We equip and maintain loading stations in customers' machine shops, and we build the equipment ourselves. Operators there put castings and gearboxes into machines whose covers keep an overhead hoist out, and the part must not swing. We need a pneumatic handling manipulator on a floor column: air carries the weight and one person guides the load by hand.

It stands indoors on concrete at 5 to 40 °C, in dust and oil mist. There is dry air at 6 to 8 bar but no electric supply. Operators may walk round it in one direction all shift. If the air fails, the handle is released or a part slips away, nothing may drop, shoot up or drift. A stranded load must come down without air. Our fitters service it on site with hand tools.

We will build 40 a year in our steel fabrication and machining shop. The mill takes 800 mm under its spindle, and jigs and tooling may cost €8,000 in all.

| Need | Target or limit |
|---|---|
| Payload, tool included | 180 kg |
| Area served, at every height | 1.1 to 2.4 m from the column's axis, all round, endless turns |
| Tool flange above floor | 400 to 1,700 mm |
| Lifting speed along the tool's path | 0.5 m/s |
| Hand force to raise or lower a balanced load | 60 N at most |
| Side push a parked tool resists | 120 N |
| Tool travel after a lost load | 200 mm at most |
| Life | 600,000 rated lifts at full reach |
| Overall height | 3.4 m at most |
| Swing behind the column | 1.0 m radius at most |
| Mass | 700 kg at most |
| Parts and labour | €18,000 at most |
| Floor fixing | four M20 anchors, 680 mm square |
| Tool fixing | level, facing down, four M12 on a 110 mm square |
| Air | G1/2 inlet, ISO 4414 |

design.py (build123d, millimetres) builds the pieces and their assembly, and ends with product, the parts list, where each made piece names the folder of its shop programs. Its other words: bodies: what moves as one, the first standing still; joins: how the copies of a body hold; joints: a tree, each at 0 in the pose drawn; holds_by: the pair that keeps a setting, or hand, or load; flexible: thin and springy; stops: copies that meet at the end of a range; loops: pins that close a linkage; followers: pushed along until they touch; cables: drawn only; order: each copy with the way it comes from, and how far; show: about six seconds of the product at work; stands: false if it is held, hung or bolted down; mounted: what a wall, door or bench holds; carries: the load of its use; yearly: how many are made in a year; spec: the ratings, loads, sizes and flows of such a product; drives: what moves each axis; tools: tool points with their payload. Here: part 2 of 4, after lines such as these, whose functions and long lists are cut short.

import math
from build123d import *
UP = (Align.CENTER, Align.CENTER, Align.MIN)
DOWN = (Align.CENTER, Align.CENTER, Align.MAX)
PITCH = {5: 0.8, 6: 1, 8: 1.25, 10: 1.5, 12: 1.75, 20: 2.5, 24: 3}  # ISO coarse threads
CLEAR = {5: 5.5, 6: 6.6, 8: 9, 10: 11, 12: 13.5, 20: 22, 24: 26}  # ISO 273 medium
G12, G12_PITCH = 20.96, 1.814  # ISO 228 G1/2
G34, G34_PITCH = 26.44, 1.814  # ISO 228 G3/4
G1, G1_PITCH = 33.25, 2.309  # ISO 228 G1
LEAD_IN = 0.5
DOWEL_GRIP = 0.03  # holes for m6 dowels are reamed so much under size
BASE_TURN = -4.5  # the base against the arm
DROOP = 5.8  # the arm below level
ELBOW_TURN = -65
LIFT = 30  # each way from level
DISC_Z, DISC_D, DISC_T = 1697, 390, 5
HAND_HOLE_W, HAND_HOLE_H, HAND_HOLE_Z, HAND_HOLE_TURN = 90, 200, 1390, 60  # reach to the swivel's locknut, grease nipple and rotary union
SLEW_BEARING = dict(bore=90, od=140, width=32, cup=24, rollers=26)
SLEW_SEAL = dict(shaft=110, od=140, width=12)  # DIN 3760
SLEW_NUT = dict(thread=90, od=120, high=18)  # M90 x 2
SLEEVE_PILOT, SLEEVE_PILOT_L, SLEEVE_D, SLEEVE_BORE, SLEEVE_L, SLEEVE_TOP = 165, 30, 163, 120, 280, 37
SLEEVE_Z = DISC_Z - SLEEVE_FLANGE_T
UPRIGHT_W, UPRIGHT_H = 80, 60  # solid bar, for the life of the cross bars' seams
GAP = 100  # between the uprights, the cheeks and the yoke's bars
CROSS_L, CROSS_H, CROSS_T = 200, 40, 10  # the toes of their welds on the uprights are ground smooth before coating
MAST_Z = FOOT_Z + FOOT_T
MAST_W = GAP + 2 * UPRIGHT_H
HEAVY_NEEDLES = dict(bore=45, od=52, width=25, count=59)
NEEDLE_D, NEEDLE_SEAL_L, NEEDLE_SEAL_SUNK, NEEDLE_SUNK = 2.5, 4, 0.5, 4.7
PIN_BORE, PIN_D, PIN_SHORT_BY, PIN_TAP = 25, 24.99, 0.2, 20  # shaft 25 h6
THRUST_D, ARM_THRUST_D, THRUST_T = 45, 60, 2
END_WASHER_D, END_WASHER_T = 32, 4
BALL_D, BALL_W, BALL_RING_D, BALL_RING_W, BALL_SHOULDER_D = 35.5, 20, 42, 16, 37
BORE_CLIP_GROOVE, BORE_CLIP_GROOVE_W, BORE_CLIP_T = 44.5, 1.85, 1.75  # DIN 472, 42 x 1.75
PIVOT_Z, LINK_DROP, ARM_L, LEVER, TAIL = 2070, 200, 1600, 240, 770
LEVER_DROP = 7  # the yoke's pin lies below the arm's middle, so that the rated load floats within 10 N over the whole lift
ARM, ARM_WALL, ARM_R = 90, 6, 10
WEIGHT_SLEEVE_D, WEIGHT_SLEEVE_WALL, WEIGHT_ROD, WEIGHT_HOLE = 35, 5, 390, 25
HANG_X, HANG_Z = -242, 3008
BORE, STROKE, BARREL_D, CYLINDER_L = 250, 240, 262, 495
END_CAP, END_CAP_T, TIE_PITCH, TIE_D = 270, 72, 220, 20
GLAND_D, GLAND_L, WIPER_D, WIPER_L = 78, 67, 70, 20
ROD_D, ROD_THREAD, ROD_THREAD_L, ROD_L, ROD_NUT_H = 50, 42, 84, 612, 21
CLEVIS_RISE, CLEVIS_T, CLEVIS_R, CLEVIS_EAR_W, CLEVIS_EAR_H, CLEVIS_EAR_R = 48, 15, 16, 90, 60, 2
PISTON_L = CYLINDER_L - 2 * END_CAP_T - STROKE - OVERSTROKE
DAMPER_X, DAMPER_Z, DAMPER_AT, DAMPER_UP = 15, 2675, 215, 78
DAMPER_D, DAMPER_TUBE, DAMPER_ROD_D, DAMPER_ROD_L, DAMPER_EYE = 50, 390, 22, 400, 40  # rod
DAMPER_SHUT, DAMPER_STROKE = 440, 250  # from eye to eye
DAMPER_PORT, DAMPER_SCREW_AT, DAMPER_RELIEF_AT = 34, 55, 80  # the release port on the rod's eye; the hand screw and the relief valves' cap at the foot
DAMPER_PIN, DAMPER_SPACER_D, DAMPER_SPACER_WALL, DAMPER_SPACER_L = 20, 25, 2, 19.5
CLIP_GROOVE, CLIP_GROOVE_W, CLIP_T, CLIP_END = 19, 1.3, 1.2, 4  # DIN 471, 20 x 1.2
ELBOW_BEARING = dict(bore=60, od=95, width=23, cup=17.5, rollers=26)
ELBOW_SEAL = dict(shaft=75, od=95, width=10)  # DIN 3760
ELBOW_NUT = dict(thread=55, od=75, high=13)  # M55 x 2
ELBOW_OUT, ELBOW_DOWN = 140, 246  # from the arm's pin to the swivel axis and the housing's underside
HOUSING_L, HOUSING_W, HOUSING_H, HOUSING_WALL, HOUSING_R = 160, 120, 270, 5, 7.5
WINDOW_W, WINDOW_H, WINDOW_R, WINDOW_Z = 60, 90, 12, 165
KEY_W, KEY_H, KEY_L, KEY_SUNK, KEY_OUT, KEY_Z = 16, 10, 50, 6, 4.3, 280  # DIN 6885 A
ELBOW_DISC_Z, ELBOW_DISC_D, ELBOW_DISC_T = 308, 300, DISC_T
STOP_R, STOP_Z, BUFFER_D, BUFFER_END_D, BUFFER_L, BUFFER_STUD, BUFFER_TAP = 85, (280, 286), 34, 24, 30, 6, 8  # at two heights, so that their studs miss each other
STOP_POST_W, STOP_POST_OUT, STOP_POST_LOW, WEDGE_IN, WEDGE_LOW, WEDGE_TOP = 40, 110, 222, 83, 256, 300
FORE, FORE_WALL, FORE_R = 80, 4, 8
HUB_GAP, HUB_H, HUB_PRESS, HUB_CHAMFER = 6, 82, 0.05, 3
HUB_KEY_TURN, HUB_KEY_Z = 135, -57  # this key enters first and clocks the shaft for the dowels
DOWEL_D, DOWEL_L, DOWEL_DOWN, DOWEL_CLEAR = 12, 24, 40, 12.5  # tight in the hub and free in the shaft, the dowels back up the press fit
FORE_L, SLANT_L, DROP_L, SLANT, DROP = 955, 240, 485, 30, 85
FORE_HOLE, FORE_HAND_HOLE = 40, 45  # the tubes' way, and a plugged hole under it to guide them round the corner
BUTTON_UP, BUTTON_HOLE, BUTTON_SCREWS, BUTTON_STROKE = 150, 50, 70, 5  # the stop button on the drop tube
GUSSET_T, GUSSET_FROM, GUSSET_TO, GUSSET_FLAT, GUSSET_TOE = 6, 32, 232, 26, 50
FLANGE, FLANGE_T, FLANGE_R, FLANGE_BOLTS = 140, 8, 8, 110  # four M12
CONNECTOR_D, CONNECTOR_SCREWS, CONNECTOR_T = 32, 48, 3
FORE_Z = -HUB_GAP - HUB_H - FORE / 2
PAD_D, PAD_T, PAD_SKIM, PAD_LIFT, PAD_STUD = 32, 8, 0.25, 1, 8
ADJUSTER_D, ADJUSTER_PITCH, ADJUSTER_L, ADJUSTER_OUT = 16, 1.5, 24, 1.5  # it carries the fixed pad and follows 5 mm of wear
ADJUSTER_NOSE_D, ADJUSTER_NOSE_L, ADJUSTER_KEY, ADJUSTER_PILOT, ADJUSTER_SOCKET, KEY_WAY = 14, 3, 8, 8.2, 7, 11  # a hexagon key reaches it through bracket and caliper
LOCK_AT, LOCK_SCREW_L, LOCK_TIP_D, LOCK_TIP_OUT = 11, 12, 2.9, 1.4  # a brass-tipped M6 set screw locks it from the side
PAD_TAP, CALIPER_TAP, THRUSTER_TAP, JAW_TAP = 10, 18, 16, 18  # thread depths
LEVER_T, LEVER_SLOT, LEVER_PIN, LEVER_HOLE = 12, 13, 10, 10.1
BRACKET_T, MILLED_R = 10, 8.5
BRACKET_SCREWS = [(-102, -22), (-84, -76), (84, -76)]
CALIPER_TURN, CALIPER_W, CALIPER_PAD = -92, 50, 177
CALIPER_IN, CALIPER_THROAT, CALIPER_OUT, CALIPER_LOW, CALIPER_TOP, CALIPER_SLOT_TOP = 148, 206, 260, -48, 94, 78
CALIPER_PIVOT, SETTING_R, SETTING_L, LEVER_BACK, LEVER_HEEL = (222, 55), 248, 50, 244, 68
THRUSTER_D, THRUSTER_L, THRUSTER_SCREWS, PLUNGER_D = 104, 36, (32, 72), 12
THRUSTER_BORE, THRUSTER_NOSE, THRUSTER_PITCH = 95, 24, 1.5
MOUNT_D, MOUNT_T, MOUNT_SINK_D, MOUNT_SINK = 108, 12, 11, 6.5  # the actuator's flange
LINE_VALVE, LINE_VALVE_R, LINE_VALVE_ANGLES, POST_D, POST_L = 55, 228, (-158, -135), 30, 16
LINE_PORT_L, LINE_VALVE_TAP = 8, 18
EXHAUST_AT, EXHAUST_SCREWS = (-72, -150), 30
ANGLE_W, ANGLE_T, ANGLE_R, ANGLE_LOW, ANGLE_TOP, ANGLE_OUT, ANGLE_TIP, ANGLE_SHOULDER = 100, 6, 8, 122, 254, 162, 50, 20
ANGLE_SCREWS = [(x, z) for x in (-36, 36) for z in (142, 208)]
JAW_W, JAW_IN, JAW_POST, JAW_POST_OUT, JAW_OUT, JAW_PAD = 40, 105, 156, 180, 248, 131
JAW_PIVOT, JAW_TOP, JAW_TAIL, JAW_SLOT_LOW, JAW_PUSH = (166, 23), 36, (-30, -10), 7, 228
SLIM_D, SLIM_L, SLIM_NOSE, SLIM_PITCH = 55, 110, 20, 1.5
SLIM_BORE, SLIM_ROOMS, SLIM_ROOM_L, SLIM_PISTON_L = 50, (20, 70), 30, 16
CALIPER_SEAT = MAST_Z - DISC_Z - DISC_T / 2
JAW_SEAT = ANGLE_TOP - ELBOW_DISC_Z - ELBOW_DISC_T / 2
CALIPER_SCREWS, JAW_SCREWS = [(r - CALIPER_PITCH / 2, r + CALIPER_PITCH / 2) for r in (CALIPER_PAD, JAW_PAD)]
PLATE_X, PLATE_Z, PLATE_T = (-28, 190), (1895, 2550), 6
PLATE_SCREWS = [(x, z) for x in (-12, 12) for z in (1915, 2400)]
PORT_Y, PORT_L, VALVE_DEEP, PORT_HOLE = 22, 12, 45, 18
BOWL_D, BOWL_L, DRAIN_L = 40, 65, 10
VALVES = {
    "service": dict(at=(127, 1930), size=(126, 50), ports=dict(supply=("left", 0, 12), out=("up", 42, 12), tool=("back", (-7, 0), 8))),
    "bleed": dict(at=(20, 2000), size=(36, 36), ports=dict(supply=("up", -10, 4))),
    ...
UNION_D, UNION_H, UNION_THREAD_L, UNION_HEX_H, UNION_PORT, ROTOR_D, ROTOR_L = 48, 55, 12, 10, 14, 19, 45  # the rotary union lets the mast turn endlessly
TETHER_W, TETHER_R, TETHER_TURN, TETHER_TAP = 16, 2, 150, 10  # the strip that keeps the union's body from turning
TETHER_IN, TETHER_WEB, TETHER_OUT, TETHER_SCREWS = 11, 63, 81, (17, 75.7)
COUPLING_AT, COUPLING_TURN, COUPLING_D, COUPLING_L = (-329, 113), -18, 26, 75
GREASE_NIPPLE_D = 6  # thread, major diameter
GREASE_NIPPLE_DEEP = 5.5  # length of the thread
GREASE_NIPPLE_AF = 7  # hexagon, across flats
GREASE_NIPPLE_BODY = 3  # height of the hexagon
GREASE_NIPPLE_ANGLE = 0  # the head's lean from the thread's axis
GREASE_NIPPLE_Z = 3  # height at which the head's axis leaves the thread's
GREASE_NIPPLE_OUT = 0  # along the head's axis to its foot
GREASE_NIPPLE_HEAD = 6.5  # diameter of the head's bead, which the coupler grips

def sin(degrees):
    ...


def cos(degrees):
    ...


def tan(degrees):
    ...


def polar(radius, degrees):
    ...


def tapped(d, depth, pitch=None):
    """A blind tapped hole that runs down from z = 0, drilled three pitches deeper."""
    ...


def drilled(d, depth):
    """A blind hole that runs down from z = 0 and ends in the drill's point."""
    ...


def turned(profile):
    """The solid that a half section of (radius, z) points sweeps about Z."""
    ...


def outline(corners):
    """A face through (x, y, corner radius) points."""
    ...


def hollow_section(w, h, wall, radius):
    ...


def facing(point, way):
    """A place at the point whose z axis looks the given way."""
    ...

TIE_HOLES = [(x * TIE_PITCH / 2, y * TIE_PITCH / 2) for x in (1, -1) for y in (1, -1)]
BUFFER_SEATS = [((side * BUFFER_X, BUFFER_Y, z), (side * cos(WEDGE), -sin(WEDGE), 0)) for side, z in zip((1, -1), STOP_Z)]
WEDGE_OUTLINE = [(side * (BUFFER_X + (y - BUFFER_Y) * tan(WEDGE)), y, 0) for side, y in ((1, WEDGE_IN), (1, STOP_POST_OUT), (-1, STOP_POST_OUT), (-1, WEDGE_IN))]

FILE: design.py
def make_stop_post():
    with BuildPart() as post:
        with Locations((0, HOUSING_W / 2, STOP_POST_LOW)):
            Box(STOP_POST_W, STOP_POST_OUT - HOUSING_W / 2, WEDGE_LOW - STOP_POST_LOW, align=(Align.CENTER, Align.MIN, Align.MIN))
        extrude(Pos(0, 0, WEDGE_LOW) * outline(WEDGE_OUTLINE), amount=WEDGE_TOP - WEDGE_LOW, dir=(0, 0, 1))
        with Locations(*[facing(*seat) for seat in BUFFER_SEATS]):
            add(tapped(6, BUFFER_TAP), mode=Mode.SUBTRACT)
    return post.part


# Forearm


def make_forearm_hub():
    with BuildPart() as hub:
        Box(FORE, FORE, HUB_H, align=DOWN)
        Hole(ELBOW_BEARING["bore"] / 2)
        chamfer(hub.faces().sort_by(Axis.Z)[-1].inner_wires().edges(), HUB_CHAMFER)
        Box(ELBOW_BEARING["bore"] / 2 + KEY_OUT, KEY_W, 2 * HUB_H, rotation=(0, 0, HUB_KEY_TURN), align=(Align.MIN, Align.CENTER, Align.CENTER), mode=Mode.SUBTRACT)
        with Locations(facing((0, 0, -DOWEL_DOWN), (0, 1, 0))):
            Cylinder((DOWEL_D - DOWEL_GRIP) / 2, FORE, mode=Mode.SUBTRACT)
    return hub.part


def mitred_tube(start, end, start_mitre, end_mitre):
    """Forearm tube along X; a positive mitre leaves the top wall the longer."""
    with BuildPart() as tube:
        extrude(Plane.YZ.offset(start - FORE) * hollow_section(FORE, FORE, FORE_WALL, FORE_R), amount=end - start + 2 * FORE)
        split(bisect_by=Plane(origin=(start, 0, 0), z_dir=(cos(start_mitre), 0, sin(start_mitre))))
        split(bisect_by=Plane(origin=(end, 0, 0), z_dir=(-cos(end_mitre), 0, sin(end_mitre))))
    return tube.part


FORE_CUTS = (FORE_WALL - FORE / 2, FORE_L, 0, SLANT / 2)
SLANT_CUTS = (0, SLANT_L, SLANT / 2, (DROP - SLANT) / 2)
DROP_CUTS = (0, DROP_L, (DROP - SLANT) / 2, 90 - DROP)


def make_forearm_tube():
    with BuildPart() as tube:
        add(mitred_tube(*FORE_CUTS))
        Cylinder(FORE_HOLE / 2, FORE, align=UP, mode=Mode.SUBTRACT)
        Cylinder(FORE_HAND_HOLE / 2, FORE, align=DOWN, mode=Mode.SUBTRACT)
    return tube.part


def make_slant_tube():
    return mitred_tube(*SLANT_CUTS)


def make_drop_tube():
    with BuildPart() as tube:
        add(mitred_tube(*DROP_CUTS))
        with BuildSketch(Plane.XZ):
            with Locations((DROP_L - BUTTON_UP, 0)):
                Circle(BUTTON_HOLE / 2)
                with GridLocations(BUTTON_SCREWS, 0, 2, 1):
                    Circle(5 / 2)
        extrude(amount=-FORE, mode=Mode.SUBTRACT)
    return tube.part


def make_forearm_cap():
    with BuildPart() as cap:
        with BuildSketch():
            RectangleRounded(FORE, FORE, FORE_R)
        extrude(amount=FORE_WALL)
    return cap.part


def make_gusset():
    top, low = FORE / 2 + HUB_H, -FORE / 2
    with BuildPart() as gusset:
        extrude(outline([(GUSSET_FROM, low, 2), (GUSSET_TO, low, 2), (GUSSET_TO, low + GUSSET_TOE, 5), (GUSSET_FROM + GUSSET_FLAT, top, 5), (GUSSET_FROM, top, 2)]), amount=GUSSET_T)
    return gusset.part


def make_tool_flange():
    with BuildPart() as flange:
        with BuildSketch():
            RectangleRounded(FLANGE, FLANGE, FLANGE_R)
            with GridLocations(FLANGE_BOLTS, FLANGE_BOLTS, 2, 2):
                Circle(CLEAR[12] / 2, mode=Mode.SUBTRACT)
        extrude(amount=FLANGE_T)
        Hole(CONNECTOR_D / 2)
        with GridLocations(CONNECTOR_SCREWS, 0, 2, 1):
            Hole(5 / 2)
    return flange.part


# Brakes

CALIPER_HOLES, KEY_HOLE = [polar(r, CALIPER_TURN) for r in CALIPER_SCREWS], polar(CALIPER_PAD, CALIPER_TURN)
POST_HOLES = [polar(LINE_VALVE_R, a) for a in LINE_VALVE_ANGLES]
EXHAUST_HOLES = [(EXHAUST_AT[0] + way * EXHAUST_SCREWS / 2, EXHAUST_AT[1]) for way in (1, -1)]


def make_brake_bracket():
    side, back, tip = UPRIGHT_W / 2 + CROSS_T + 12, -MAST_W / 2 - 10, 3 - CALIPER_THROAT
    lobes = [polar(LINE_VALVE_R + 24, LINE_VALVE_ANGLES[0] - 6), polar(LINE_VALVE_R + 24, LINE_VALVE_ANGLES[1] + 6)]
    with BuildPart() as bracket:
        extrude(outline([(-84, 4, 6), (-170, 4, 20), (*lobes[0], 15), (*lobes[1], 15), (-115, -168, 10), (-45, -168, 10), (-40, tip, 6), (50, tip, 15), (106, -100, 20), (106, -56, 6),
                         (side, -56, 6), (side, back, 6), (-side, back, 6), (-side, -60, 6), (-84, -46, 6)]), amount=BRACKET_T)
        with Locations(*BRACKET_SCREWS, *CALIPER_HOLES, *POST_HOLES):
            Hole(CLEAR[10] / 2)
        with Locations(*EXHAUST_HOLES):
            Hole(CLEAR[6] / 2)
        with Locations(KEY_HOLE):
            Hole(KEY_WAY / 2)
    return bracket.part


def make_valve_post():
    with BuildPart() as post:
        Cylinder(POST_D / 2, POST_L, align=DOWN)
        chamfer(post.edges().group_by(Axis.Z)[-1], LEAD_IN)
        Hole(CLEAR[10] / 2)
    return post.part


def make_pad_adjuster():
    """The pad's back lies on its nose, at z = 0."""
    screw, nose, edge = ADJUSTER_D / 2, ADJUSTER_NOSE_D / 2, (ADJUSTER_D - ADJUSTER_NOSE_D) / 2
    with BuildPart() as adjuster:
        with BuildSketch(Plane.XZ):
            Polygon((0, 0), (nose, 0), (nose, ADJUSTER_NOSE_L), (screw, ADJUSTER_NOSE_L), (screw, ADJUSTER_L - edge), (nose, ADJUSTER_L), (0, ADJUSTER_L), align=None)
        revolve(axis=Axis.Z)
        Hole((6 - PITCH[6]) / 2)
        Cylinder(6 / 2, PAD_TAP, align=UP, mode=Mode.SUBTRACT)
        with Locations((0, 0, ADJUSTER_L)):
            add(drilled(ADJUSTER_PILOT, ADJUSTER_SOCKET + 2), mode=Mode.SUBTRACT)
        with BuildSketch(Plane.XY.offset(ADJUSTER_L)):
            RegularPolygon(ADJUSTER_KEY / 2, 6, major_radius=False)
        extrude(amount=-ADJUSTER_SOCKET, mode=Mode.SUBTRACT)
    return adjuster.part


def adjuster_seat(pad, jaw, seat, width):
    """The thread from the jaw's face, the key's way on to the caliper's seat, and the lock screw's hole."""
    side = math.copysign(1, jaw)
    with BuildPart() as room:
        with Locations(facing((pad, jaw, 0), (0, -side, 0))):
            add(tapped(ADJUSTER_D, ADJUSTER_L, ADJUSTER_PITCH))
            Cylinder(KEY_WAY / 2, abs(seat - jaw), align=DOWN)
        with Locations((pad, jaw + side * LOCK_AT, 0)):
            Cylinder(6 / 2, width / 2, align=DOWN)
    return room.part


CALIPER_JAW = DISC_T / 2 + PAD_SKIM + PAD_T + ADJUSTER_OUT
CALIPER_OUTLINE = [(CALIPER_IN, CALIPER_JAW, 3), (CALIPER_THROAT, CALIPER_JAW, MILLED_R), (CALIPER_THROAT, CALIPER_LOW, 10), (CALIPER_OUT, CALIPER_LOW, 3), (CALIPER_OUT, CALIPER_TOP, 3),
                   (CALIPER_THROAT + 6, CALIPER_TOP, 6), (CALIPER_THROAT + 6, CALIPER_SEAT, MILLED_R), (CALIPER_IN, CALIPER_SEAT, 3)]
THRUSTER_HOLES = [(y * THRUSTER_SCREWS[1] / 2, z * THRUSTER_SCREWS[0] / 2) for y in (1, -1) for z in (1, -1)]


def make_column_caliper():
    with BuildPart() as caliper:
        extrude(outline(CALIPER_OUTLINE), amount=CALIPER_W / 2, both=True)
        with BuildSketch(Plane.YZ.offset(CALIPER_OUT)):
            with Locations((CALIPER_SLOT_TOP, 0)):
                SlotOverall(2 * CALIPER_TOP + LEVER_SLOT - CALIPER_LOW, LEVER_SLOT, align=(Align.MAX, Align.CENTER))
        extrude(amount=CALIPER_THROAT - CALIPER_OUT, mode=Mode.SUBTRACT)
        with Locations(CALIPER_PIVOT):
            Hole((LEVER_PIN - DOWEL_GRIP) / 2)
        with Locations(*[facing((r, CALIPER_SEAT, 0), (0, 1, 0)) for r in CALIPER_SCREWS]):
            add(tapped(10, CALIPER_TAP), mode=Mode.SUBTRACT)
        add(adjuster_seat(CALIPER_PAD, CALIPER_JAW, CALIPER_SEAT, CALIPER_W), mode=Mode.SUBTRACT)
        with Locations(*[facing((CALIPER_OUT, y, z), (1, 0, 0)) for y, z in THRUSTER_HOLES]):
            add(tapped(6, THRUSTER_TAP), mode=Mode.SUBTRACT)
        with Locations(facing((SETTING_R, CALIPER_TOP, 0), (0, 1, 0))):
            Cylinder(10 / 2, CALIPER_TOP - CALIPER_SLOT_TOP + LEVER_SLOT / 2, align=DOWN, mode=Mode.SUBTRACT)  # the screw that sets the moving pad's lift
    return caliper.part


def make_actuator_flange():
    with BuildPart() as flange:
        Cylinder(MOUNT_D / 2, MOUNT_T, align=UP)
        Hole(THRUSTER_NOSE / 2)
        with Locations(*[(x, y, MOUNT_T) for x, y in THRUSTER_HOLES]):
            CounterBoreHole(CLEAR[6] / 2, MOUNT_SINK_D / 2, MOUNT_SINK)
    return flange.part


COLUMN_LEVER_SEAT = -DISC_T / 2 - PAD_T  # both levers are drawn shut, with the pad flat on the disc


def make_column_lever():
    seat, inner, toe, heel = COLUMN_LEVER_SEAT, CALIPER_THROAT + 3, CALIPER_PAD - PAD_D / 2, LEVER_HEEL
    with BuildPart() as lever:
        extrude(outline([(toe, seat, 2), (toe, seat - 20, 6), (LEVER_BACK, seat - 30, 20), (LEVER_BACK, heel - 26, 8), (SETTING_R + 8, heel - 14, 4), (SETTING_R + 8, heel, 2), (inner, heel, 10), (inner, seat, 6)]), amount=LEVER_T)
        with Locations(CALIPER_PIVOT):
            Hole(LEVER_HOLE / 2)
        with Locations(facing((CALIPER_PAD, seat, LEVER_T / 2), (0, 1, 0))):
            add(tapped(6, PAD_TAP), mode=Mode.SUBTRACT)
    return lever.part


def make_elbow_bracket():
    back, face, corner = -HOUSING_W / 2, -HOUSING_W / 2 - ANGLE_T, -HOUSING_W / 2 - ANGLE_T - ANGLE_R - ANGLE_SHOULDER
    with BuildPart() as bracket:
        extrude(Plane.YZ * outline([(back, ANGLE_LOW, 0), (back, ANGLE_TOP, ANGLE_R + ANGLE_T), (-ANGLE_OUT, ANGLE_TOP, 0), (-ANGLE_OUT, ANGLE_TOP - ANGLE_T, 0), (face, ANGLE_TOP - ANGLE_T, ANGLE_R), (face, ANGLE_LOW, 0)]),
                amount=ANGLE_W / 2, both=True)
        with BuildSketch():
            for way in (1, -1):
                Polygon((way * ANGLE_W / 2, corner), (way * ANGLE_W / 2, -ANGLE_OUT), (way * ANGLE_TIP / 2, -ANGLE_OUT), align=None)
            with Locations(*[(0, -r) for r in JAW_SCREWS]):
                Circle(CLEAR[8] / 2)
            with Locations((0, -JAW_PAD)):
                Circle(KEY_WAY / 2)
        extrude(amount=ANGLE_TOP, both=True, mode=Mode.SUBTRACT)
        with Locations(*[facing((x, back, z), (0, -1, 0)) for x, z in ANGLE_SCREWS]):
            Hole(CLEAR[8] / 2)
    return bracket.part


JAW_FACE = -ELBOW_DISC_T / 2 - PAD_SKIM - PAD_T - ADJUSTER_OUT
JAW_OUTLINE = [(JAW_IN, JAW_SEAT, 3), (JAW_POST + 12, JAW_SEAT, 10), (JAW_POST + 22, JAW_TAIL[0], 10), (JAW_OUT, JAW_TAIL[0], 3), (JAW_OUT, JAW_TAIL[1], 3), (JAW_POST_OUT, JAW_TAIL[1], MILLED_R),
               (JAW_POST_OUT, JAW_TOP, 10), (JAW_POST, JAW_TOP, 10), (JAW_POST, JAW_FACE, MILLED_R), (JAW_IN, JAW_FACE, 3)]


def make_elbow_caliper():
    with BuildPart() as caliper:
        extrude(outline(JAW_OUTLINE), amount=JAW_W / 2, both=True)
        with Locations((JAW_PIVOT[0], JAW_SLOT_LOW)):
            Box(JAW_W, JAW_W, LEVER_SLOT, align=(Align.CENTER, Align.MIN, Align.CENTER), mode=Mode.SUBTRACT)
        with Locations(JAW_PIVOT):
            Hole((LEVER_PIN - DOWEL_GRIP) / 2)
        with Locations(*[facing((r, JAW_SEAT, 0), (0, -1, 0)) for r in JAW_SCREWS]):
            add(tapped(8, JAW_TAP), mode=Mode.SUBTRACT)
        add(adjuster_seat(JAW_PAD, JAW_FACE, JAW_SEAT, JAW_W), mode=Mode.SUBTRACT)
        with Locations(facing((JAW_PUSH, 0, 0), (0, 1, 0))):
            Hole(SLIM_NOSE / 2)
    return caliper.part


ELBOW_LEVER_SEAT = ELBOW_DISC_T / 2 + PAD_T


def make_elbow_lever():
    seat, toe = ELBOW_LEVER_SEAT, JAW_PAD - PAD_D / 2
    with BuildPart() as lever:
        extrude(outline([(toe, seat, 2), (JAW_OUT, seat, 2), (JAW_OUT, seat + 18, 6), (JAW_PIVOT[0], JAW_TOP + 2, 40), (toe, seat + 18, 6)]), amount=LEVER_T)
        with Locations(JAW_PIVOT):
            Hole(LEVER_HOLE / 2)
        with Locations(facing((JAW_PAD, seat, LEVER_T / 2), (0, -1, 0))):
            add(tapped(6, PAD_TAP), mode=Mode.SUBTRACT)
    return lever.part


# Valve plate

SIDES = dict(up=(0, 0, 1), down=(0, 0, -1), left=(-1, 0, 0), back=(0, -1, 0))


def port_place(valve, name):
    """Where a port leaves a valve's body, and the way it looks."""
    (w, h), (side, offset, _) = VALVES[valve]["size"], VALVES[valve]["ports"][name]
    if side == "back":
        return Vector(offset[0], 0, offset[1]), Vector(SIDES[side])
    return Vector(dict(up=(offset, PORT_Y, h / 2), down=(offset, PORT_Y, -h / 2), left=(-w / 2, PORT_Y, offset))[side]), Vector(SIDES[side])


def valve_screws(valve):
    w, h = VALVES[valve]["size"]
    return [(way * (w / 2 - 6), way * (h / 2 - 6)) for way in (1, -1)]


VALVE_HOLES = [(v["at"][0] + x, v["at"][1] + z) for name, v in VALVES.items() for x, z in valve_screws(name)]
PORT_HOLES = [(v["at"][0] + offset[0], v["at"][1] + offset[1]) for v in VALVES.values() for side, offset, _ in v["ports"].values() if side == "back"]


def make_valve_plate():
    with BuildPart() as plate:
        with BuildSketch():
            with Locations((sum(PLATE_X) / 2, sum(PLATE_Z) / 2 - MAST_Z)):
                RectangleRounded(PLATE_X[1] - PLATE_X[0], PLATE_Z[1] - PLATE_Z[0], 10)
            for holes, d in (([(0, PIVOT_Z)], END_WASHER_D + 4), (PORT_HOLES, PORT_HOLE), (PLATE_SCREWS, CLEAR[6]), (VALVE_HOLES, 5)):
                with Locations(*[(x, z - MAST_Z) for x, z in holes]):
                    Circle(d / 2, mode=Mode.SUBTRACT)
        extrude(amount=PLATE_T)
    return plate.part



PORT_LEVELS = (-CLEVIS_RISE - END_CAP_T / 2, -CLEVIS_RISE - CYLINDER_L + END_CAP_T / 2)


def make_cylinder_barrel():
    top, low = -CLEVIS_RISE, -CLEVIS_RISE - CYLINDER_L
    with BuildPart() as barrel:
        with BuildSketch(*[Plane.XY.offset(z) for z in PORT_LEVELS]) as cap:
            Rectangle(END_CAP, END_CAP)
            chamfer(cap.vertices(), 16)
        extrude(amount=END_CAP_T / 2, both=True)
        with Locations(*[(x * 1.1, y * 1.1, z) for x, y in TIE_HOLES for z in (top, low)]):
            Box(56, 56, 36, mode=Mode.SUBTRACT)  # recesses for the tie rods' sleeve nuts
        with Locations((0, 0, low)):
            Cylinder(BARREL_D / 2, CYLINDER_L, align=UP)
            Cylinder(GLAND_D / 2, GLAND_L, align=DOWN)
            Cylinder(WIPER_D / 2, GLAND_L + WIPER_L, align=DOWN)
            with Locations(*TIE_HOLES):
                Cylinder(TIE_D / 2, CYLINDER_L, align=UP)
        with BuildSketch(Plane.XY.offset(top - 18), Plane.XY.offset(low)):
            with Locations(*TIE_HOLES):
                RegularPolygon(15, 6, major_radius=False)
        extrude(amount=18)
        with Locations((0, 0, low + END_CAP_T)):
            Cylinder(BORE / 2, CYLINDER_L - 2 * END_CAP_T, align=UP, mode=Mode.SUBTRACT)
            Cylinder(ROD_D / 2 + 0.05, END_CAP_T + GLAND_L + WIPER_L, align=DOWN, mode=Mode.SUBTRACT)
        with Locations(*[(x, y, top) for x, y in TIE_HOLES]):
            Cylinder(10, 30, align=DOWN, mode=Mode.SUBTRACT)
        for z, way in zip(PORT_LEVELS, (-1, 1)):
            with Locations(facing((0, END_CAP / 2, z), (0, 1, 0))):
                Cylinder(G1 / 2, 20, align=DOWN, mode=Mode.SUBTRACT)
                Cylinder(11, 65, align=DOWN, mode=Mode.SUBTRACT)
            with Locations(facing((0, END_CAP / 2 - 50, z), (0, 0, way))):
                Cylinder(10, END_CAP_T / 2, align=UP, mode=Mode.SUBTRACT)
            with Locations(facing((0, -END_CAP / 2, z), (0, -1, 0))):
                Cylinder(15, 8, align=DOWN, mode=Mode.SUBTRACT)  # cushion screw
                with Locations((0, 0, -8)):
                    Cylinder(8, 6, align=UP)
    return barrel.part


def make_piston_rod():
    with BuildPart() as rod:
        Cylinder(ROD_THREAD / 2, ROD_THREAD_L, align=UP)
        chamfer(rod.edges().group_by(Axis.Z)[0], 2)
        with Locations((0, 0, ROD_L)):
            Cylinder(ROD_D / 2, ROD_L - ROD_THREAD_L, align=DOWN)
            Cylinder(BORE / 2 - 0.05, PISTON_L, align=DOWN)
        with Locations((0, 0, ROD_L - PISTON_L / 2)):
            Torus(BORE / 2 + 8, 20, mode=Mode.SUBTRACT)  # grease room between the two seals
        with Locations(*[(way * (ROD_D - 2), 0, ROD_THREAD_L) for way in (1, -1)]):
            Box(ROD_D, ROD_D, 18, align=UP, mode=Mode.SUBTRACT)  # spanner flats
    return rod.part


# The balance regulator is screwed straight on to the blocking valve, so no hose stands between them and the piston
BLOCKING_OUT, BLOCKING_UP, AIR_WAY, NIPPLE_L = 40, 45, 19, 12
BLOCKING_PORTS = dict(pilot=(34, 76, 6), bleed=(34, 24, 4), sense=(34, 45, 4))  # out and up to each mouth, and its tube
BOOSTER_W, BOOSTER_L = 60, 78
BOOSTER_PORTS = dict(supply=(42, 28, 12), pilot=(42, 60, 6))


def make_blocking_valve():
    with BuildPart() as valve:
        Cylinder(G1 / 2, 16, align=DOWN)
        with BuildSketch():
            RegularPolygon(23, 6, major_radius=False)
        extrude(amount=12)
        Cylinder(22, 88, align=UP)
        chamfer(valve.edges().group_by(Axis.Z)[-1], 2)
        for out, up, tube in BLOCKING_PORTS.values():
            with Locations(facing((0, out, up), (0, 1, 0))):
                Cylinder(tube / 2 + 3.5, out, align=DOWN)
                Cylinder(tube / 2 + 0.1, 16, align=DOWN, mode=Mode.SUBTRACT)
        with Locations(facing((BLOCKING_OUT, 0, BLOCKING_UP), (1, 0, 0))):
            Cylinder(17, BLOCKING_OUT, align=DOWN)
            Cylinder(G34 / 2, NIPPLE_L + 3, align=DOWN, mode=Mode.SUBTRACT)
            Cylinder(AIR_WAY / 2, BLOCKING_OUT, align=DOWN, mode=Mode.SUBTRACT)
        Cylinder(AIR_WAY / 2 + 1, 2 * BLOCKING_UP + AIR_WAY + 2, mode=Mode.SUBTRACT)
    return valve.part


def make_booster():
    with BuildPart() as booster:
        with Locations((0, 0, BOOSTER_L)):
            Box(BOOSTER_W, BOOSTER_W, BOOSTER_L - 8, align=DOWN)
            Cylinder(BOOSTER_W / 2 - 3, 16, align=UP)  # pilot diaphragm
        chamfer(booster.edges().group_by(Axis.Z)[-1], 5)
        with BuildSketch():
            RegularPolygon(16, 6, major_radius=False)
        extrude(amount=8)
        Cylinder(G34 / 2, NIPPLE_L, align=DOWN)
        Cylinder(AIR_WAY / 2, BOOSTER_L, mode=Mode.SUBTRACT)
        for out, up, tube in BOOSTER_PORTS.values():
            with Locations(facing((0, out, up), (0, 1, 0))):
                Cylinder(tube / 2 + 3.5, PORT_L, align=DOWN)
                Cylinder(tube / 2 + 0.1, 2 * PORT_L, align=DOWN, mode=Mode.SUBTRACT)
    return booster.part


def make_silencer():
    with BuildPart() as silencer:
        Cylinder(G1 / 2, 14, align=DOWN)
        with BuildSketch():
            RegularPolygon(18, 6, major_radius=False)
        extrude(amount=8)
        Cone(17, 13, 48, align=UP)
        Cylinder(11, 80, mode=Mode.SUBTRACT)
    return silencer.part


# Bought: damper


def damper_end(width, length, d):
    """An eye at the origin, its pin along Y, and a shank along Z."""
    with BuildPart() as end:
        Cylinder(DAMPER_EYE / 2, width, rotation=(90, 0, 0))
        Cylinder(DAMPER_ROD_D / 2, DAMPER_EYE, align=UP)
        with Locations((0, 0, length)):
            Cylinder(d / 2, length - 0.75 * DAMPER_EYE, align=DOWN)
        Cylinder(DAMPER_PIN / 2 + 0.04, width, rotation=(90, 0, 0), mode=Mode.SUBTRACT)
    return end.part


DAMPER_EYES = (ARM - 2 * DAMPER_SPACER_L - 1, GAP - 2 * DAMPER_SPACER_L - 1)


def make_damper_tube():
    with BuildPart() as tube:
        add(damper_end(DAMPER_EYES[0], DAMPER_TUBE, DAMPER_D))
        fillet(tube.edges().filter_by(GeomType.CIRCLE).group_by(SortBy.RADIUS)[-1], 4)
        with Locations(facing((0, DAMPER_D / 2, DAMPER_SCREW_AT), (0, 1, 0))):
            Cylinder(7, 16)  # hand screw
        with Locations(facing((0, DAMPER_D / 2, DAMPER_RELIEF_AT), (0, 1, 0))):
            Cylinder(9, 12)  # sealed cap over the relief valves
        with Locations((0, 0, DAMPER_TUBE)):
            Cylinder(DAMPER_ROD_D / 2 + 0.05, DAMPER_TUBE + DAMPER_ROD_L - DAMPER_SHUT, align=DOWN, mode=Mode.SUBTRACT)
    return tube.part


def make_damper_rod():
    with BuildPart() as rod:
        add(damper_end(DAMPER_EYES[1], DAMPER_ROD_L, DAMPER_ROD_D))
        with Locations(facing((-DAMPER_PORT, 0, 0), (-1, 0, 0))):
            Cylinder(6.5, 16, align=DOWN)
            Cylinder(3.1, PORT_L, align=DOWN, mode=Mode.SUBTRACT)
    return rod.part


# Bought: bearings, seals and locknuts


def taper_geometry(bore, od, width, **_):
    """Roller diameter, its lean and own taper, its distance from the cones' apex, and that apex."""
    roller, pitch, race = 0.21 * (od - bore), (bore + od) / 4, 15
    half = race * roller / (2 * pitch + roller)
    reach = pitch / sin(race - half)
    return roller, race - half, half, reach, 0.47 * width - reach * cos(race - half)


def taper_cup(size):
    _, lean, half, _, apex = taper_geometry(**size)
    with BuildPart() as cup:
        Cylinder(size["od"] / 2, size["cup"], align=UP)
        fillet(cup.edges().group_by(Axis.Z)[0], 1.5)
        Cone(0.04 - apex * tan(lean + half), 0.04 + (size["cup"] - apex) * tan(lean + half), size["cup"], align=UP, mode=Mode.SUBTRACT)
    return cup.part


def taper_cone(size):
    roller, lean, half, reach, apex = taper_geometry(**size)
    bore, width, length = size["bore"] / 2, size["width"], 0.64 * size["width"]
    low, high = 0.13 * width, 0.81 * width
    small, large = [(z - apex) * tan(lean - half) + 0.1 for z in (low, high)]
    with BuildPart() as cone:
        with BuildSketch(Plane.XZ):
            Polygon((bore, 0), (small + 0.12 * roller, 0), (small + 0.12 * roller, low - 0.5), (small, low), (large, high), (large + 0.35 * roller, high + 0.5), (large + 0.35 * roller, width), (bore + 1.5, width), (bore, width - 1.5), align=None)
        revolve(axis=Axis.Z)
        with Locations(*[Rot(0, 0, 360 * k / size["rollers"]) * Pos(0, 0, apex) * Rot(0, lean, 0) * Pos(0, 0, reach) for k in range(size["rollers"])]):
            Cone((reach - length / 2) * tan(half), (reach + length / 2) * tan(half), length)
    return cone.part


def make_slew_cup():
    return taper_cup(SLEW_BEARING)


def make_slew_cone():
    return taper_cone(SLEW_BEARING)


def make_elbow_cup():
    return taper_cup(ELBOW_BEARING)


def make_elbow_cone():
    return taper_cone(ELBOW_BEARING)


def shaft_seal(shaft, od, width):
    case = [(0.93, 0), (1, 0.1), (1, 0.9), (0.93, 1), (0.76, 1), (0.72, 0.95), (0.72, 0.28)]
    lip = [(0.3, 0.28), (0.25, 0.42), (0.4, 0.6), (0.4, 0.88), (0.3, 0.95), (0.23, 0.95), (0, 0.72), (0.205, 0.28), (0.22, 0)]
    return turned([(shaft / 2 + a * (od - shaft) / 2, b * width) for a, b in case] + [(shaft / 2 + a * width, b * width) for a, b in lip])


def make_slew_seal():
    return shaft_seal(**SLEW_SEAL)


def make_elbow_seal():
    return shaft_seal(**ELBOW_SEAL)


def locknut(thread, od, high):
    with BuildPart() as nut:
        Cylinder(od / 2, high, align=UP)
        chamfer(nut.edges().group_by(Axis.Z)[-1], high / 4)
        Hole(thread / 2)
        with PolarLocations(od / 2, 4):
            Box(od / 14, od / 11, 2 * high, mode=Mode.SUBTRACT)
    return nut.part


def make_slew_locknut():
    return locknut(**SLEW_NUT)


def make_elbow_locknut():
    return locknut(**ELBOW_NUT)


def needle_cup(bore, od, width, **_):
    with BuildPart() as cup:
        Cylinder(od / 2, width)
        fillet(cup.edges().filter_by(GeomType.CIRCLE), 0.8)
        Cylinder(bore / 2 + NEEDLE_D, width - 2, mode=Mode.SUBTRACT)
        Hole(bore / 2 + 0.5)
    return cup.part


def needle_set(bore, width, count, **_):
    middle = (bore + NEEDLE_D) / 2
    with BuildPart() as needles:
        Cylinder(middle + 0.6, width - 2.2)
        Hole(middle - 0.5)
        with PolarLocations(middle, count):
            Cylinder(NEEDLE_D / 2 - 0.01, width - 3.6)
    return needles.part


def needle_seal(bore, od, **_):
    return shaft_seal(bore, od, NEEDLE_SEAL_L)


def ring(bore, od, high):
    with BuildPart() as part:
        Cylinder(od / 2, high, align=UP)
        Hole(bore / 2)
    return part.part


def make_thrust_washer():
    return ring(PIN_BORE + 0.2, THRUST_D, THRUST_T)


def make_arm_thrust_washer():
    return ring(HEAVY_NEEDLES["bore"] + 0.2, ARM_THRUST_D, THRUST_T)


def make_ball_ring():
    with BuildPart() as outer:
        Cylinder(BALL_RING_D / 2, BALL_RING_W)
        chamfer(outer.edges().filter_by(GeomType.CIRCLE), 0.6)
        Sphere(BALL_D / 2 + 0.04, mode=Mode.SUBTRACT)
    return outer.part


def make_ball():
    with BuildPart() as inner:
        Sphere(BALL_D / 2)
        Box(BALL_RING_D, BALL_RING_D, BALL_W, mode=Mode.INTERSECT)
        Hole(PIN_BORE / 2)
        chamfer(inner.edges().filter_by(GeomType.CIRCLE).group_by(SortBy.RADIUS)[0], 0.6)
    return inner.part


def make_key():
    with BuildPart() as key:
        with BuildSketch():
            SlotOverall(KEY_L, KEY_W)
        extrude(amount=KEY_H)
        chamfer(key.edges().filter_by(Plane.XY), 0.5)
    return key.part

def make_stop_buffer():
    end = BUFFER_END_D / 2
    with BuildPart() as buffer:
        with BuildSketch(Plane.XZ):
            with BuildLine():
                Polyline((end, BUFFER_L), (6, BUFFER_L), (6, 5), (0, 5), (0, 0), (end, 0))
                ThreePointArc((end, 0), (BUFFER_D / 2, BUFFER_L / 2), (end, BUFFER_L))
            make_face()
        revolve(axis=Axis.Z)
        Cylinder(6 / 2, BUFFER_STUD, align=DOWN)
    return buffer.part


# Bought: brake parts


def make_brake_pad():
    with BuildPart() as pad:
        Cylinder(PAD_D / 2, PAD_T, align=UP)
        chamfer(pad.edges().group_by(Axis.Z)[-1], 0.5)
        Cylinder(6 / 2, PAD_STUD, align=DOWN)
    return pad.part


COLUMN_LEVER_TURN, ELBOW_LEVER_TURN = [math.degrees(PAD_LIFT / (pivot[0] - pad)) for pivot, pad in ((CALIPER_PIVOT, CALIPER_PAD), (JAW_PIVOT, JAW_PAD))]
COLUMN_BRAKE_STROKE = CALIPER_PIVOT[1] * tan(COLUMN_LEVER_TURN)
ELBOW_BRAKE_STROKE = (JAW_PUSH - JAW_PIVOT[0]) * tan(ELBOW_LEVER_TURN)
COVER_D, COVER_SUNK = 66, 2


def make_thruster():
    with BuildPart() as thruster:
        Cylinder(THRUSTER_D / 2, THRUSTER_L, align=UP)
        chamfer(thruster.edges().group_by(Axis.Z)[-1], 4)
        Cylinder(THRUSTER_NOSE / 2, MOUNT_T - 1, align=DOWN)
        with Locations((0, 0, 6)):
            Cylinder(THRUSTER_BORE / 2, 22, align=UP, mode=Mode.SUBTRACT)
            Cylinder(PLUNGER_D / 2 + 0.05, 6 + MOUNT_T, align=DOWN, mode=Mode.SUBTRACT)
        with Locations((0, 0, THRUSTER_L)):
            Cylinder(COVER_D / 2, COVER_SUNK, align=DOWN, mode=Mode.SUBTRACT)
        with Locations(facing((0, 0, 10), (0, 1, 0))):
            with Locations((0, 0, THRUSTER_D / 2 + PORT_L)):
                Cylinder(6, PORT_L + 2, align=DOWN)
            Cylinder(3.1, THRUSTER_D, align=UP, mode=Mode.SUBTRACT)
    return thruster.part


def make_thruster_cover():
    with BuildPart() as cover:
        Cylinder(COVER_D / 2, 6 + COVER_SUNK, align=UP)
        fillet(cover.edges().group_by(Axis.Z)[-1], 3)
    return cover.part


def plunger(nose, piston_d, piston_l, *backs):
    """A round-nosed rod with a piston that ends at each of these heights."""
    with BuildPart() as part:
        with Locations((0, 0, -nose)):
            Cylinder(PLUNGER_D / 2, nose + backs[-1], align=UP)
        fillet(part.edges().group_by(Axis.Z)[0], 5.5)
        with Locations(*[(0, 0, z) for z in backs]):
            Cylinder(piston_d / 2 - 0.05, piston_l, align=DOWN)
    return part.part


def make_thruster_plunger():
    return plunger(CALIPER_OUT + MOUNT_T - LEVER_BACK - COLUMN_BRAKE_STROKE, THRUSTER_BORE, 14, 28)


def make_slim_cylinder():
    with BuildPart() as cylinder:
        Cylinder(SLIM_D / 2, SLIM_L, align=UP)
        chamfer(cylinder.edges().group_by(Axis.Z)[-1], 2)
        Cylinder(SLIM_D / 2 + 3, 12, align=UP)
        Cylinder(SLIM_NOSE / 2, JAW_TAIL[1] - JAW_TAIL[0], align=DOWN)
        with Locations(*[(0, 0, z) for z in SLIM_ROOMS]):
            Cylinder(SLIM_BORE / 2, SLIM_ROOM_L, align=UP, mode=Mode.SUBTRACT)
            Cylinder(PLUNGER_D / 2 + 0.05, SLIM_L, align=DOWN, mode=Mode.SUBTRACT)
        with Locations(facing((0, 0, 76), (-1, 0, 0))):
            with Locations((0, 0, 26)):
                Cylinder(6, SLIM_D / 2 - 26 + PORT_L, align=UP)
            Cylinder(3.1, SLIM_D, align=UP, mode=Mode.SUBTRACT)
        with Locations(facing((SLIM_D / 2, 0, 35), (1, 0, 0))):
            Cylinder(6, 4)  # breather
    return cylinder.part


def make_slim_plunger():
    return plunger(ELBOW_LEVER_SEAT - JAW_TAIL[0] - ELBOW_BRAKE_STROKE, SLIM_BORE, SLIM_PISTON_L, *[z + SLIM_ROOM_L for z in SLIM_ROOMS])


# Bought: valves and fittings


def valve_body(valve):
    (w, h), ports = VALVES[valve]["size"], VALVES[valve]["ports"]
    with BuildPart() as body:
        Box(w, VALVE_DEEP, h, align=(Align.CENTER, Align.MIN, Align.CENTER))
        chamfer(body.edges().group_by(Axis.Y)[-1], 1)
        for name, (_, _, tube) in ports.items():
            with Locations(facing(*port_place(valve, name))):
                Cylinder(tube / 2 + 3.5, PORT_L, align=UP)
                Cylinder(tube / 2 + 0.1, 2 * PORT_L, mode=Mode.SUBTRACT)
        with Locations(*[facing((x, 0, z), (0, 1, 0)) for x, z in valve_screws(valve)]):
            Cylinder(CLEAR[5] / 2, VALVE_DEEP, align=UP, mode=Mode.SUBTRACT)
    return body.part


def make_service_unit():
    high = VALVES["service"]["size"][1] / 2
    with BuildPart() as unit:
        add(valve_body("service"))
        with Locations((0, VALVE_DEEP, -high)):
            Cylinder(BOWL_D / 2, BOWL_L, align=DOWN)
            Cylinder(5, BOWL_L + DRAIN_L, align=DOWN)
        fillet(unit.edges().filter_by(GeomType.CIRCLE).group_by(SortBy.RADIUS)[-1].sort_by(Axis.Z)[0], 12)
        with Locations((0, VALVE_DEEP, 0)):
            Cylinder(BOWL_D / 2 + 4, 2 * high)  # filter head
            Cylinder(16, high + 42, align=UP)  # regulator knob
        with Locations((-44, PORT_Y, high)):
            Cylinder(13, 10, align=UP)
            Box(8, 34, 24, align=UP)  # lockable shut-off
        with Locations(facing((0, VALVE_DEEP, 0), (0, 1, 0))):
            Cylinder(20, BOWL_D, align=UP)  # gauge
    return unit.part


def regulator(valve, knob):
    with BuildPart() as part:
        add(valve_body(valve))
        with Locations(facing((0, VALVE_DEEP, 0), (0, 1, 0))):
            Cylinder(knob / 2, 24, align=UP)
        chamfer(part.edges().group_by(Axis.Y)[-1], 3)
    return part.part


def make_pilot_regulator():
    return regulator("empty", 26)


def make_load_limiter():
    return regulator("limiter", 16)


def make_bleed_valve():
    return regulator("bleed", 18)


def make_priority_valve():
    return regulator("priority", 16)


def make_balance_check():
    return regulator("check", 32)


def make_shuttle_valve():
    return valve_body("shuttle")


def make_pressure_guard():
    return valve_body("guard")


def make_branch_block():
    return valve_body("branch")


def make_selector_valve():
    return valve_body("selector")


def make_brake_valve():
    return valve_body("brake")


EXHAUST, EXHAUST_PORT_Z = (56, 40, 46), -33
EXHAUST_PORTS = [(x, -EXHAUST[1] / 2, EXHAUST_PORT_Z) for x in (-16, 14)]


def make_exhaust_valve():
    with BuildPart() as valve:
        Box(*EXHAUST, align=DOWN)
        fillet(valve.edges().filter_by(Axis.Z), 3)
        with GridLocations(EXHAUST_SCREWS, 0, 2, 1):
            Cylinder(6 / 2, 14, align=DOWN, mode=Mode.SUBTRACT)
        with Locations(*[facing(port, (0, -1, 0)) for port in EXHAUST_PORTS]):
            Cylinder(5.5, PORT_L, align=UP)
            Cylinder(3.1, 2 * PORT_L, mode=Mode.SUBTRACT)
    return valve.part


def make_line_valve():
    with BuildPart() as valve:
        Box(LINE_VALVE, LINE_VALVE, LINE_VALVE, align=DOWN)
        chamfer(valve.edges(), 1.5)
        Cylinder(10 / 2, LINE_VALVE_TAP, align=DOWN, mode=Mode.SUBTRACT)
        with Locations((0, 0, -LINE_VALVE)):
            Cylinder(7, 5, align=DOWN)  # setting screw
        with Locations(*[facing((0, way * LINE_VALVE / 2, -LINE_VALVE / 2), (0, way, 0)) for way in (-1, 1)]):
            Cylinder(5.5, LINE_PORT_L, align=UP)
            Cylinder(3.1, 2 * LINE_PORT_L, mode=Mode.SUBTRACT)
    return valve.part


def make_union_body():
    with BuildPart() as body:
        with Locations((0, 0, -UNION_H)):
            Cylinder(UNION_D / 2, UNION_H - UNION_HEX_H - 1, align=UP)
            Cylinder(9.5, UNION_PORT, align=DOWN)
            with Locations((TETHER_SCREWS[0], 0)):
                Cylinder(5 / 2, TETHER_TAP, align=UP, mode=Mode.SUBTRACT)
        Cylinder(ROTOR_D / 2 + 0.05, ROTOR_L, align=DOWN, mode=Mode.SUBTRACT)
        Hole(6.1)
    return body.part


def make_union_rotor():
    with BuildPart() as rotor:
        Cylinder(ROTOR_D / 2, ROTOR_L, align=DOWN)
        Cylinder(G34 / 2, UNION_THREAD_L, align=UP)
        with BuildSketch():
            RegularPolygon(16, 6, major_radius=False)
        extrude(amount=-UNION_HEX_H)
        Hole(6.1)
    return rotor.part


INLET_OUT, INLET_IN = 32, 26


def make_inlet_fitting():
    with BuildPart() as fitting:
        with BuildSketch():
            RegularPolygon(12, 6, major_radius=False)
        extrude(amount=8)
        Cylinder(9, INLET_OUT, align=UP)
        Cylinder(G12 / 2, 10, align=DOWN)
        Cylinder(9, INLET_IN, align=DOWN)
        Hole(7.1)
    return fitting.part


def make_hose_coupling():
    r = COUPLING_D / 2
    return turned([(7.1, 0), (9, 0), (9, 10), (r - 1, 12), (r - 1, 22), (r, 23), (r, 50), (r - 3, 53), (r - 3, 62), (9, 64), (9, COUPLING_L), (7.1, COUPLING_L)])


TOOL_PORTS = dict(air=(6.5, 0, 8), loaded=(-3, -7, 4), empty=(-8, 0, 4), run=(-3, 7, 4))
CONNECTOR_L = 28


def make_tool_connector():
    """The tubes are drawn out through the flange and plugged in before it is screwed on."""
    with BuildPart() as connector:
        Cylinder(CONNECTOR_D / 2 - 0.3, CONNECTOR_L, align=UP)
        chamfer(connector.edges().group_by(Axis.Z)[-1], 1)
        with BuildSketch():
            SlotOverall(CONNECTOR_SCREWS + 16, CONNECTOR_D + 6)
            with GridLocations(CONNECTOR_SCREWS, 0, 2, 1):
                Circle(CLEAR[5] / 2, mode=Mode.SUBTRACT)
        extrude(amount=-CONNECTOR_T)
        for x, y, tube in TOOL_PORTS.values():
            with Locations((x, y)):
                Hole(tube / 2 + 0.1)
    return connector.part


STOP_PLATE_T, STOP_COLLAR_H, STOP_PORT, STOP_PORT_DOWN = 3, 14, 24, 16


def make_stop_valve():
    with BuildPart() as valve:
        with BuildSketch():
            RectangleRounded(BUTTON_SCREWS + 16, BUTTON_HOLE + 8, 6)
            with GridLocations(BUTTON_SCREWS, 0, 2, 1):
                Circle(CLEAR[5] / 2, mode=Mode.SUBTRACT)
        extrude(amount=STOP_PLATE_T)
        Cylinder(15, STOP_COLLAR_H, align=UP)
        Cylinder(16, 25, align=DOWN)
        Cylinder(8.05, STOP_COLLAR_H, align=UP, mode=Mode.SUBTRACT)
        Cylinder(10.5, BUTTON_STROKE + 3, align=DOWN, mode=Mode.SUBTRACT)
        with Locations(*[facing((side * STOP_PORT, 0, -STOP_PORT_DOWN), (side, 0, 0)) for side in (-1, 1)]):
            Cylinder(5, PORT_L, align=DOWN)
            Cylinder(2.1, PORT_L, align=DOWN, mode=Mode.SUBTRACT)
    return valve.part


def make_stop_button():
    with BuildPart() as button:
        with Locations((0, 0, STOP_COLLAR_H + BUTTON_STROKE)):
            Cylinder(20, 11, align=UP)
        fillet(button.edges().group_by(Axis.Z)[-1], 8)
        Cylinder(8, STOP_COLLAR_H + BUTTON_STROKE, align=UP)
        Cylinder(10, 3, align=DOWN)
    return button.part


def make_grease_nipple_nipple():
    lean = math.radians(GREASE_NIPPLE_ANGLE)
    along = (math.sin(lean), 0, math.cos(lean))
    with BuildPart() as nipple:
        Cylinder(GREASE_NIPPLE_D / 2, GREASE_NIPPLE_DEEP, align=(Align.CENTER, Align.CENTER, Align.MAX))
        chamfer(nipple.edges().group_by(Axis.Z)[0], 0.6)
        with BuildSketch():
            RegularPolygon(GREASE_NIPPLE_AF / 2, 6, major_radius=False, rotation=30)  # a flat faces +x
        extrude(amount=GREASE_NIPPLE_BODY)
        with BuildSketch(Plane(origin=(0, 0, GREASE_NIPPLE_Z), x_dir=(along[2], 0, -along[0]), z_dir=(0, -1, 0))):  # half the head
            f = GREASE_NIPPLE_OUT
            Polygon((0, 0), (3, 0), (3, f), (2.45, f + 1.4), (2.45, f + 2.8), (GREASE_NIPPLE_HEAD / 2, f + 3.8), (GREASE_NIPPLE_HEAD / 2, f + 4.9), (1.6, f + 7.5), (0, f + 7.5), align=None)
        revolve(axis=Axis((0, 0, GREASE_NIPPLE_Z), along))
        with Locations(Plane(origin=(0, 0, GREASE_NIPPLE_Z), x_dir=(along[2], 0, -along[0]), z_dir=along).offset(GREASE_NIPPLE_OUT + 7.5)):
            Cylinder(1, 1, mode=Mode.SUBTRACT)
            with Locations((0, 0, -0.9)):
                Sphere(0.9)  # the ball that closes it
        with Locations((0, 0, -GREASE_NIPPLE_DEEP)):
            Cylinder(1.25, GREASE_NIPPLE_DEEP + GREASE_NIPPLE_Z, align=(Align.CENTER, Align.CENTER, Align.MIN), mode=Mode.SUBTRACT)
    return nipple.part


def plug(hole):
    bore = hole / 2
    return turned([(0, 2), (bore + 2, 2), (bore + 2, 0), (bore + 0.2, 0), (bore + 0.2, -8), (bore - 0.5, -10), (bore - 2.5, -10), (bore - 2.5, 0), (0, 0)])


def grommet(hole, wall):
    """Its groove holds a wall from z = 0 down."""
    bore, lip = hole / 2 - 2, hole / 2 + 2.5
    return turned([(bore, 1.5), (bore + 0.5, 2), (lip - 1, 2), (lip, 1), (lip, 0), (hole / 2, 0), (hole / 2, -wall), (lip - 1, -wall), (lip - 2, -wall - 2), (bore + 0.5, -wall - 2), (bore, -wall - 1.5)])


def make_window_trim():
    """Its groove holds the housing's wall from z = 0 down."""
    with BuildPart() as trim:
        with BuildSketch(Plane.XY.offset(2)):
            RectangleRounded(WINDOW_H + 5, WINDOW_W + 5, WINDOW_R + 2.5)
            RectangleRounded(WINDOW_H - 4, WINDOW_W - 4, WINDOW_R - 2, mode=Mode.SUBTRACT)
        extrude(amount=-HOUSING_WALL - 4)
        chamfer(trim.edges().filter_by(Plane.XY), 0.8)
        with BuildSketch():
            Rectangle(2 * WINDOW_H, 2 * WINDOW_W)
            RectangleRounded(WINDOW_H, WINDOW_W, WINDOW_R, mode=Mode.SUBTRACT)
        extrude(amount=-HOUSING_WALL, mode=Mode.SUBTRACT)
    return trim.part


# Bought: fasteners

HEXAGON = {6: 10, 10: 16, 12: 18, 20: 30, 24: 36, 42: 65}
SOCKET_HEAD = {5: (8.5, 4), 6: (10, 5), 8: (13, 6), 10: (16, 8), 12: (18, 10)}


def cap_screw(d, length):
    head, key = SOCKET_HEAD[d]
    with BuildPart() as screw:
        Cylinder(head / 2, d, align=UP)
        Cylinder(d / 2, length, align=DOWN)
        rims = screw.edges().filter_by(GeomType.CIRCLE).group_by(Axis.Z)
        chamfer(rims[0] + rims[-1], 0.6)
        with BuildSketch(Plane.XY.offset(d)):
            RegularPolygon(key / 2, 6, major_radius=False)
        extrude(amount=-0.55 * d, mode=Mode.SUBTRACT)
    return screw.part


def button_screw(length):
    with BuildPart() as screw:
        with BuildSketch(Plane.XZ):
            with BuildLine():
                Polyline((4, 5.5), (0, 5.5), (0, -length), (4.4, -length), (5, 0.6 - length), (5, 0), (8.75, 0), (8.75, 0.8))
                RadiusArc((4, 5.5), (8.75, 0.8), 10)
            make_face()
        revolve(axis=Axis.Z)
        with BuildSketch(Plane.XY.offset(5.5)):
            RegularPolygon(3, 6, major_radius=False)
        extrude(amount=-3.3, mode=Mode.SUBTRACT)
    return screw.part


def hexagon(d, high):
    flats = HEXAGON[d] / 2
    corner, edge = flats / cos(30) + 0.1, flats / 8
    with BuildPart() as part:
        with BuildSketch():
            RegularPolygon(flats, 6, major_radius=False)
        extrude(amount=high)
        add(turned([(0, 0), (flats - 0.2, 0), (corner, edge), (corner, high - edge), (flats - 0.2, high), (0, high)]), mode=Mode.INTERSECT)
    return part.part


def hex_bolt(d, length, head):
    with BuildPart() as bolt:
        add(hexagon(d, head))
        Cylinder(d / 2, length, align=DOWN)
    return bolt.part


def hex_nut(d, high):
    with BuildPart() as nut:
        add(hexagon(d, high))
        Hole(d / 2)
    return nut.part


def make_dome_nut():
    with BuildPart() as nut:
        Cylinder(17.1, 48, align=UP)
        fillet(nut.edges().group_by(Axis.Z)[-1], 16.6)
        add(hexagon(24, 19.2))
        Cylinder(12, 28.8, align=UP, mode=Mode.SUBTRACT)
    return nut.part


def make_weight_rod():
    with BuildPart() as rod:
        Cylinder(12, WEIGHT_ROD, align=DOWN)
        chamfer(rod.edges().filter_by(GeomType.CIRCLE), 0.6)
    return rod.part


def dowel(d, length):
    with BuildPart() as pin:
        Cylinder(d / 2, length, align=UP)
        chamfer(pin.edges().filter_by(GeomType.CIRCLE), d / 10)
    return pin.part


def make_circlip():
    inner = CLIP_GROOVE / 2
    with BuildPart() as clip:
        with BuildSketch():
            with Locations((0, 0.5)):
                Circle(inner + 2.1)
            with Locations((-3.7, -inner - 1.3), (3.7, -inner - 1.3)):
                Circle(2.3)
                Circle(1, mode=Mode.SUBTRACT)
            Circle(inner, mode=Mode.SUBTRACT)
            Rectangle(3.3, 2 * inner, align=(Align.CENTER, Align.MAX), mode=Mode.SUBTRACT)
        extrude(amount=CLIP_T)
    return clip.part


def make_bore_circlip():
    outer = BORE_CLIP_GROOVE / 2
    with BuildPart() as clip:
        with BuildSketch():
            Circle(outer)
            with Locations((0, -0.8)):
                Circle(outer - 3.3, mode=Mode.SUBTRACT)
            with Locations((-6, 4.4 - outer), (6, 4.4 - outer)):
                Circle(2.5)
                Circle(1.25, mode=Mode.SUBTRACT)
            Rectangle(7.5, 2 * outer, align=(Align.CENTER, Align.MAX), mode=Mode.SUBTRACT)
        extrude(amount=BORE_CLIP_T)
    return clip.part


def make_lock_screw():
    with BuildPart() as screw:
        with Locations((0, 0, LOCK_SCREW_L)):
            Cylinder(6 / 2, LOCK_SCREW_L - LOCK_TIP_OUT, align=DOWN)
        chamfer(screw.edges().filter_by(GeomType.CIRCLE), 0.6)
        Cylinder(LOCK_TIP_D / 2, 2 * LOCK_TIP_OUT, align=UP, mode=Mode.SUBTRACT)
        with BuildSketch(Plane.XY.offset(LOCK_SCREW_L)):
            RegularPolygon(1.5, 6, major_radius=False)
        extrude(amount=-3.5, mode=Mode.SUBTRACT)
    return screw.part


def make_lock_tip():
    with BuildPart() as tip:
        Cylinder(LOCK_TIP_D / 2, 2 * LOCK_TIP_OUT, align=UP)
        chamfer(tip.edges().sort_by(Axis.Z)[0], 0.2)
    return tip.part


# Places

FLIP = Rot(180, 0, 0)
ACROSS = Rot(90, 0, 0)  # x stays, y becomes up, z looks toward the near side
SIDES_OF_PIN = (Location(), Rot(0, 180, 0))
FLOOR = Rot(0, 0, BASE_TURN)
ARM_AT = Pos(0, 0, PIVOT_Z) * Rot(0, DROOP, 0)
LINK_AT = Pos(0, 0, -LINK_DROP) * ARM_AT


def spot(place, *point):
    return (place * Pos(*point)).position


def toward(start, end):
    """A place at start whose z axis looks at end, its y axis across the arm."""
    return Pos(start) * Rot(0, math.degrees(math.atan2(end.X - start.X, end.Z - start.Z)), 0)


MAIN_PIN, ELBOW_PIN, YOKE_PIN = [spot(ARM_AT, x, 0, z) for x, z in ((0, 0), (ARM_L, 0), (-LEVER, -LEVER_DROP))]
LINK_PIN, LOW_ELBOW_PIN = [spot(LINK_AT, x, 0, 0) for x in (0, ARM_L)]
HANG_PIN = Vector(HANG_X, 0, HANG_Z)
DAMPER_TOP, DAMPER_FOOT = Vector(DAMPER_X, 0, DAMPER_Z), spot(ARM_AT, DAMPER_AT, 0, DAMPER_UP)
YOKE_AT = toward(YOKE_PIN, HANG_PIN)
CYLINDER_AT = Pos(HANG_PIN - YOKE_PIN) * YOKE_AT
CYLINDER_SHUT = (HANG_PIN - spot(Pos(MAIN_PIN) * Rot(0, LIFT, 0), -LEVER, 0, -LEVER_DROP)).length  # from pin to pin, with the arm fully down
ROD_TIP = CYLINDER_SHUT - CLEVIS_RISE - END_CAP_T - ROD_L - 0.05  # set by screwing the rod in the crosshead
DAMPER_PLACE, DAMPER_ROD_AT = toward(DAMPER_FOOT, DAMPER_TOP), toward(DAMPER_TOP, DAMPER_FOOT)
ELBOW_AT = Pos(ELBOW_PIN) * Pos(ELBOW_OUT, 0, -ELBOW_DOWN)
SWIVEL_AT = ELBOW_AT * Rot(0, 0, ELBOW_TURN)
FORE_AT = SWIVEL_AT * Pos(0, 0, FORE_Z)
SLANT_AT = FORE_AT * Pos(FORE_L, 0, 0) * Rot(0, SLANT, 0)
DROP_AT = SLANT_AT * Pos(SLANT_L, 0, 0) * Rot(0, DROP - SLANT, 0)
FLANGE_AT = DROP_AT * Pos(DROP_L, 0, 0) * Rot(0, -DROP, 0) * Pos(0, 0, -FLANGE_T)
CALIPER_AT = Rot(0, 0, CALIPER_TURN) * Pos(0, 0, DISC_Z + DISC_T / 2) * ACROSS
MOUNT_AT = CALIPER_AT * Location(Plane.YZ.offset(CALIPER_OUT))
THRUSTER_AT = MOUNT_AT * Pos(0, 0, MOUNT_T)
JAW_AT = ELBOW_AT * Rot(0, 0, -90) * Pos(0, 0, ELBOW_DISC_Z + ELBOW_DISC_T / 2) * ACROSS
SLIM_AT = JAW_AT * Pos(JAW_PUSH, JAW_TAIL[0], 0) * ACROSS
COLUMN_LEVER_AT = CALIPER_AT * Pos(*CALIPER_PIVOT) * Rot(0, 0, COLUMN_LEVER_TURN) * Pos(*CALIPER_PIVOT).inverse()
ELBOW_LEVER_AT = JAW_AT * Pos(*JAW_PIVOT) * Rot(0, 0, -ELBOW_LEVER_TURN) * Pos(*JAW_PIVOT).inverse()
SETTING_TIP = LEVER_HEEL + (SETTING_R + 10 / 2 - CALIPER_PIVOT[0]) * tan(COLUMN_LEVER_TURN)
FIXED_PADS = [CALIPER_AT * facing((CALIPER_PAD, CALIPER_JAW - ADJUSTER_OUT, 0), (0, -1, 0)), JAW_AT * facing((JAW_PAD, JAW_FACE + ADJUSTER_OUT, 0), (0, 1, 0))]
LOCKS_AT = [place * Pos(pad, y, -ADJUSTER_D / 2) * FLIP for place, pad, y in ((CALIPER_AT, CALIPER_PAD, CALIPER_JAW + LOCK_AT), (JAW_AT, JAW_PAD, JAW_FACE - LOCK_AT))]
HATCH_AT = FLOOR * Rot(0, 0, HAND_HOLE_TURN) * Pos(0, 0, HAND_HOLE_Z)
TETHER_AT = FLOOR * Rot(0, 0, TETHER_TURN) * Pos(0, 0, SLEEVE_Z - SLEEVE_L)
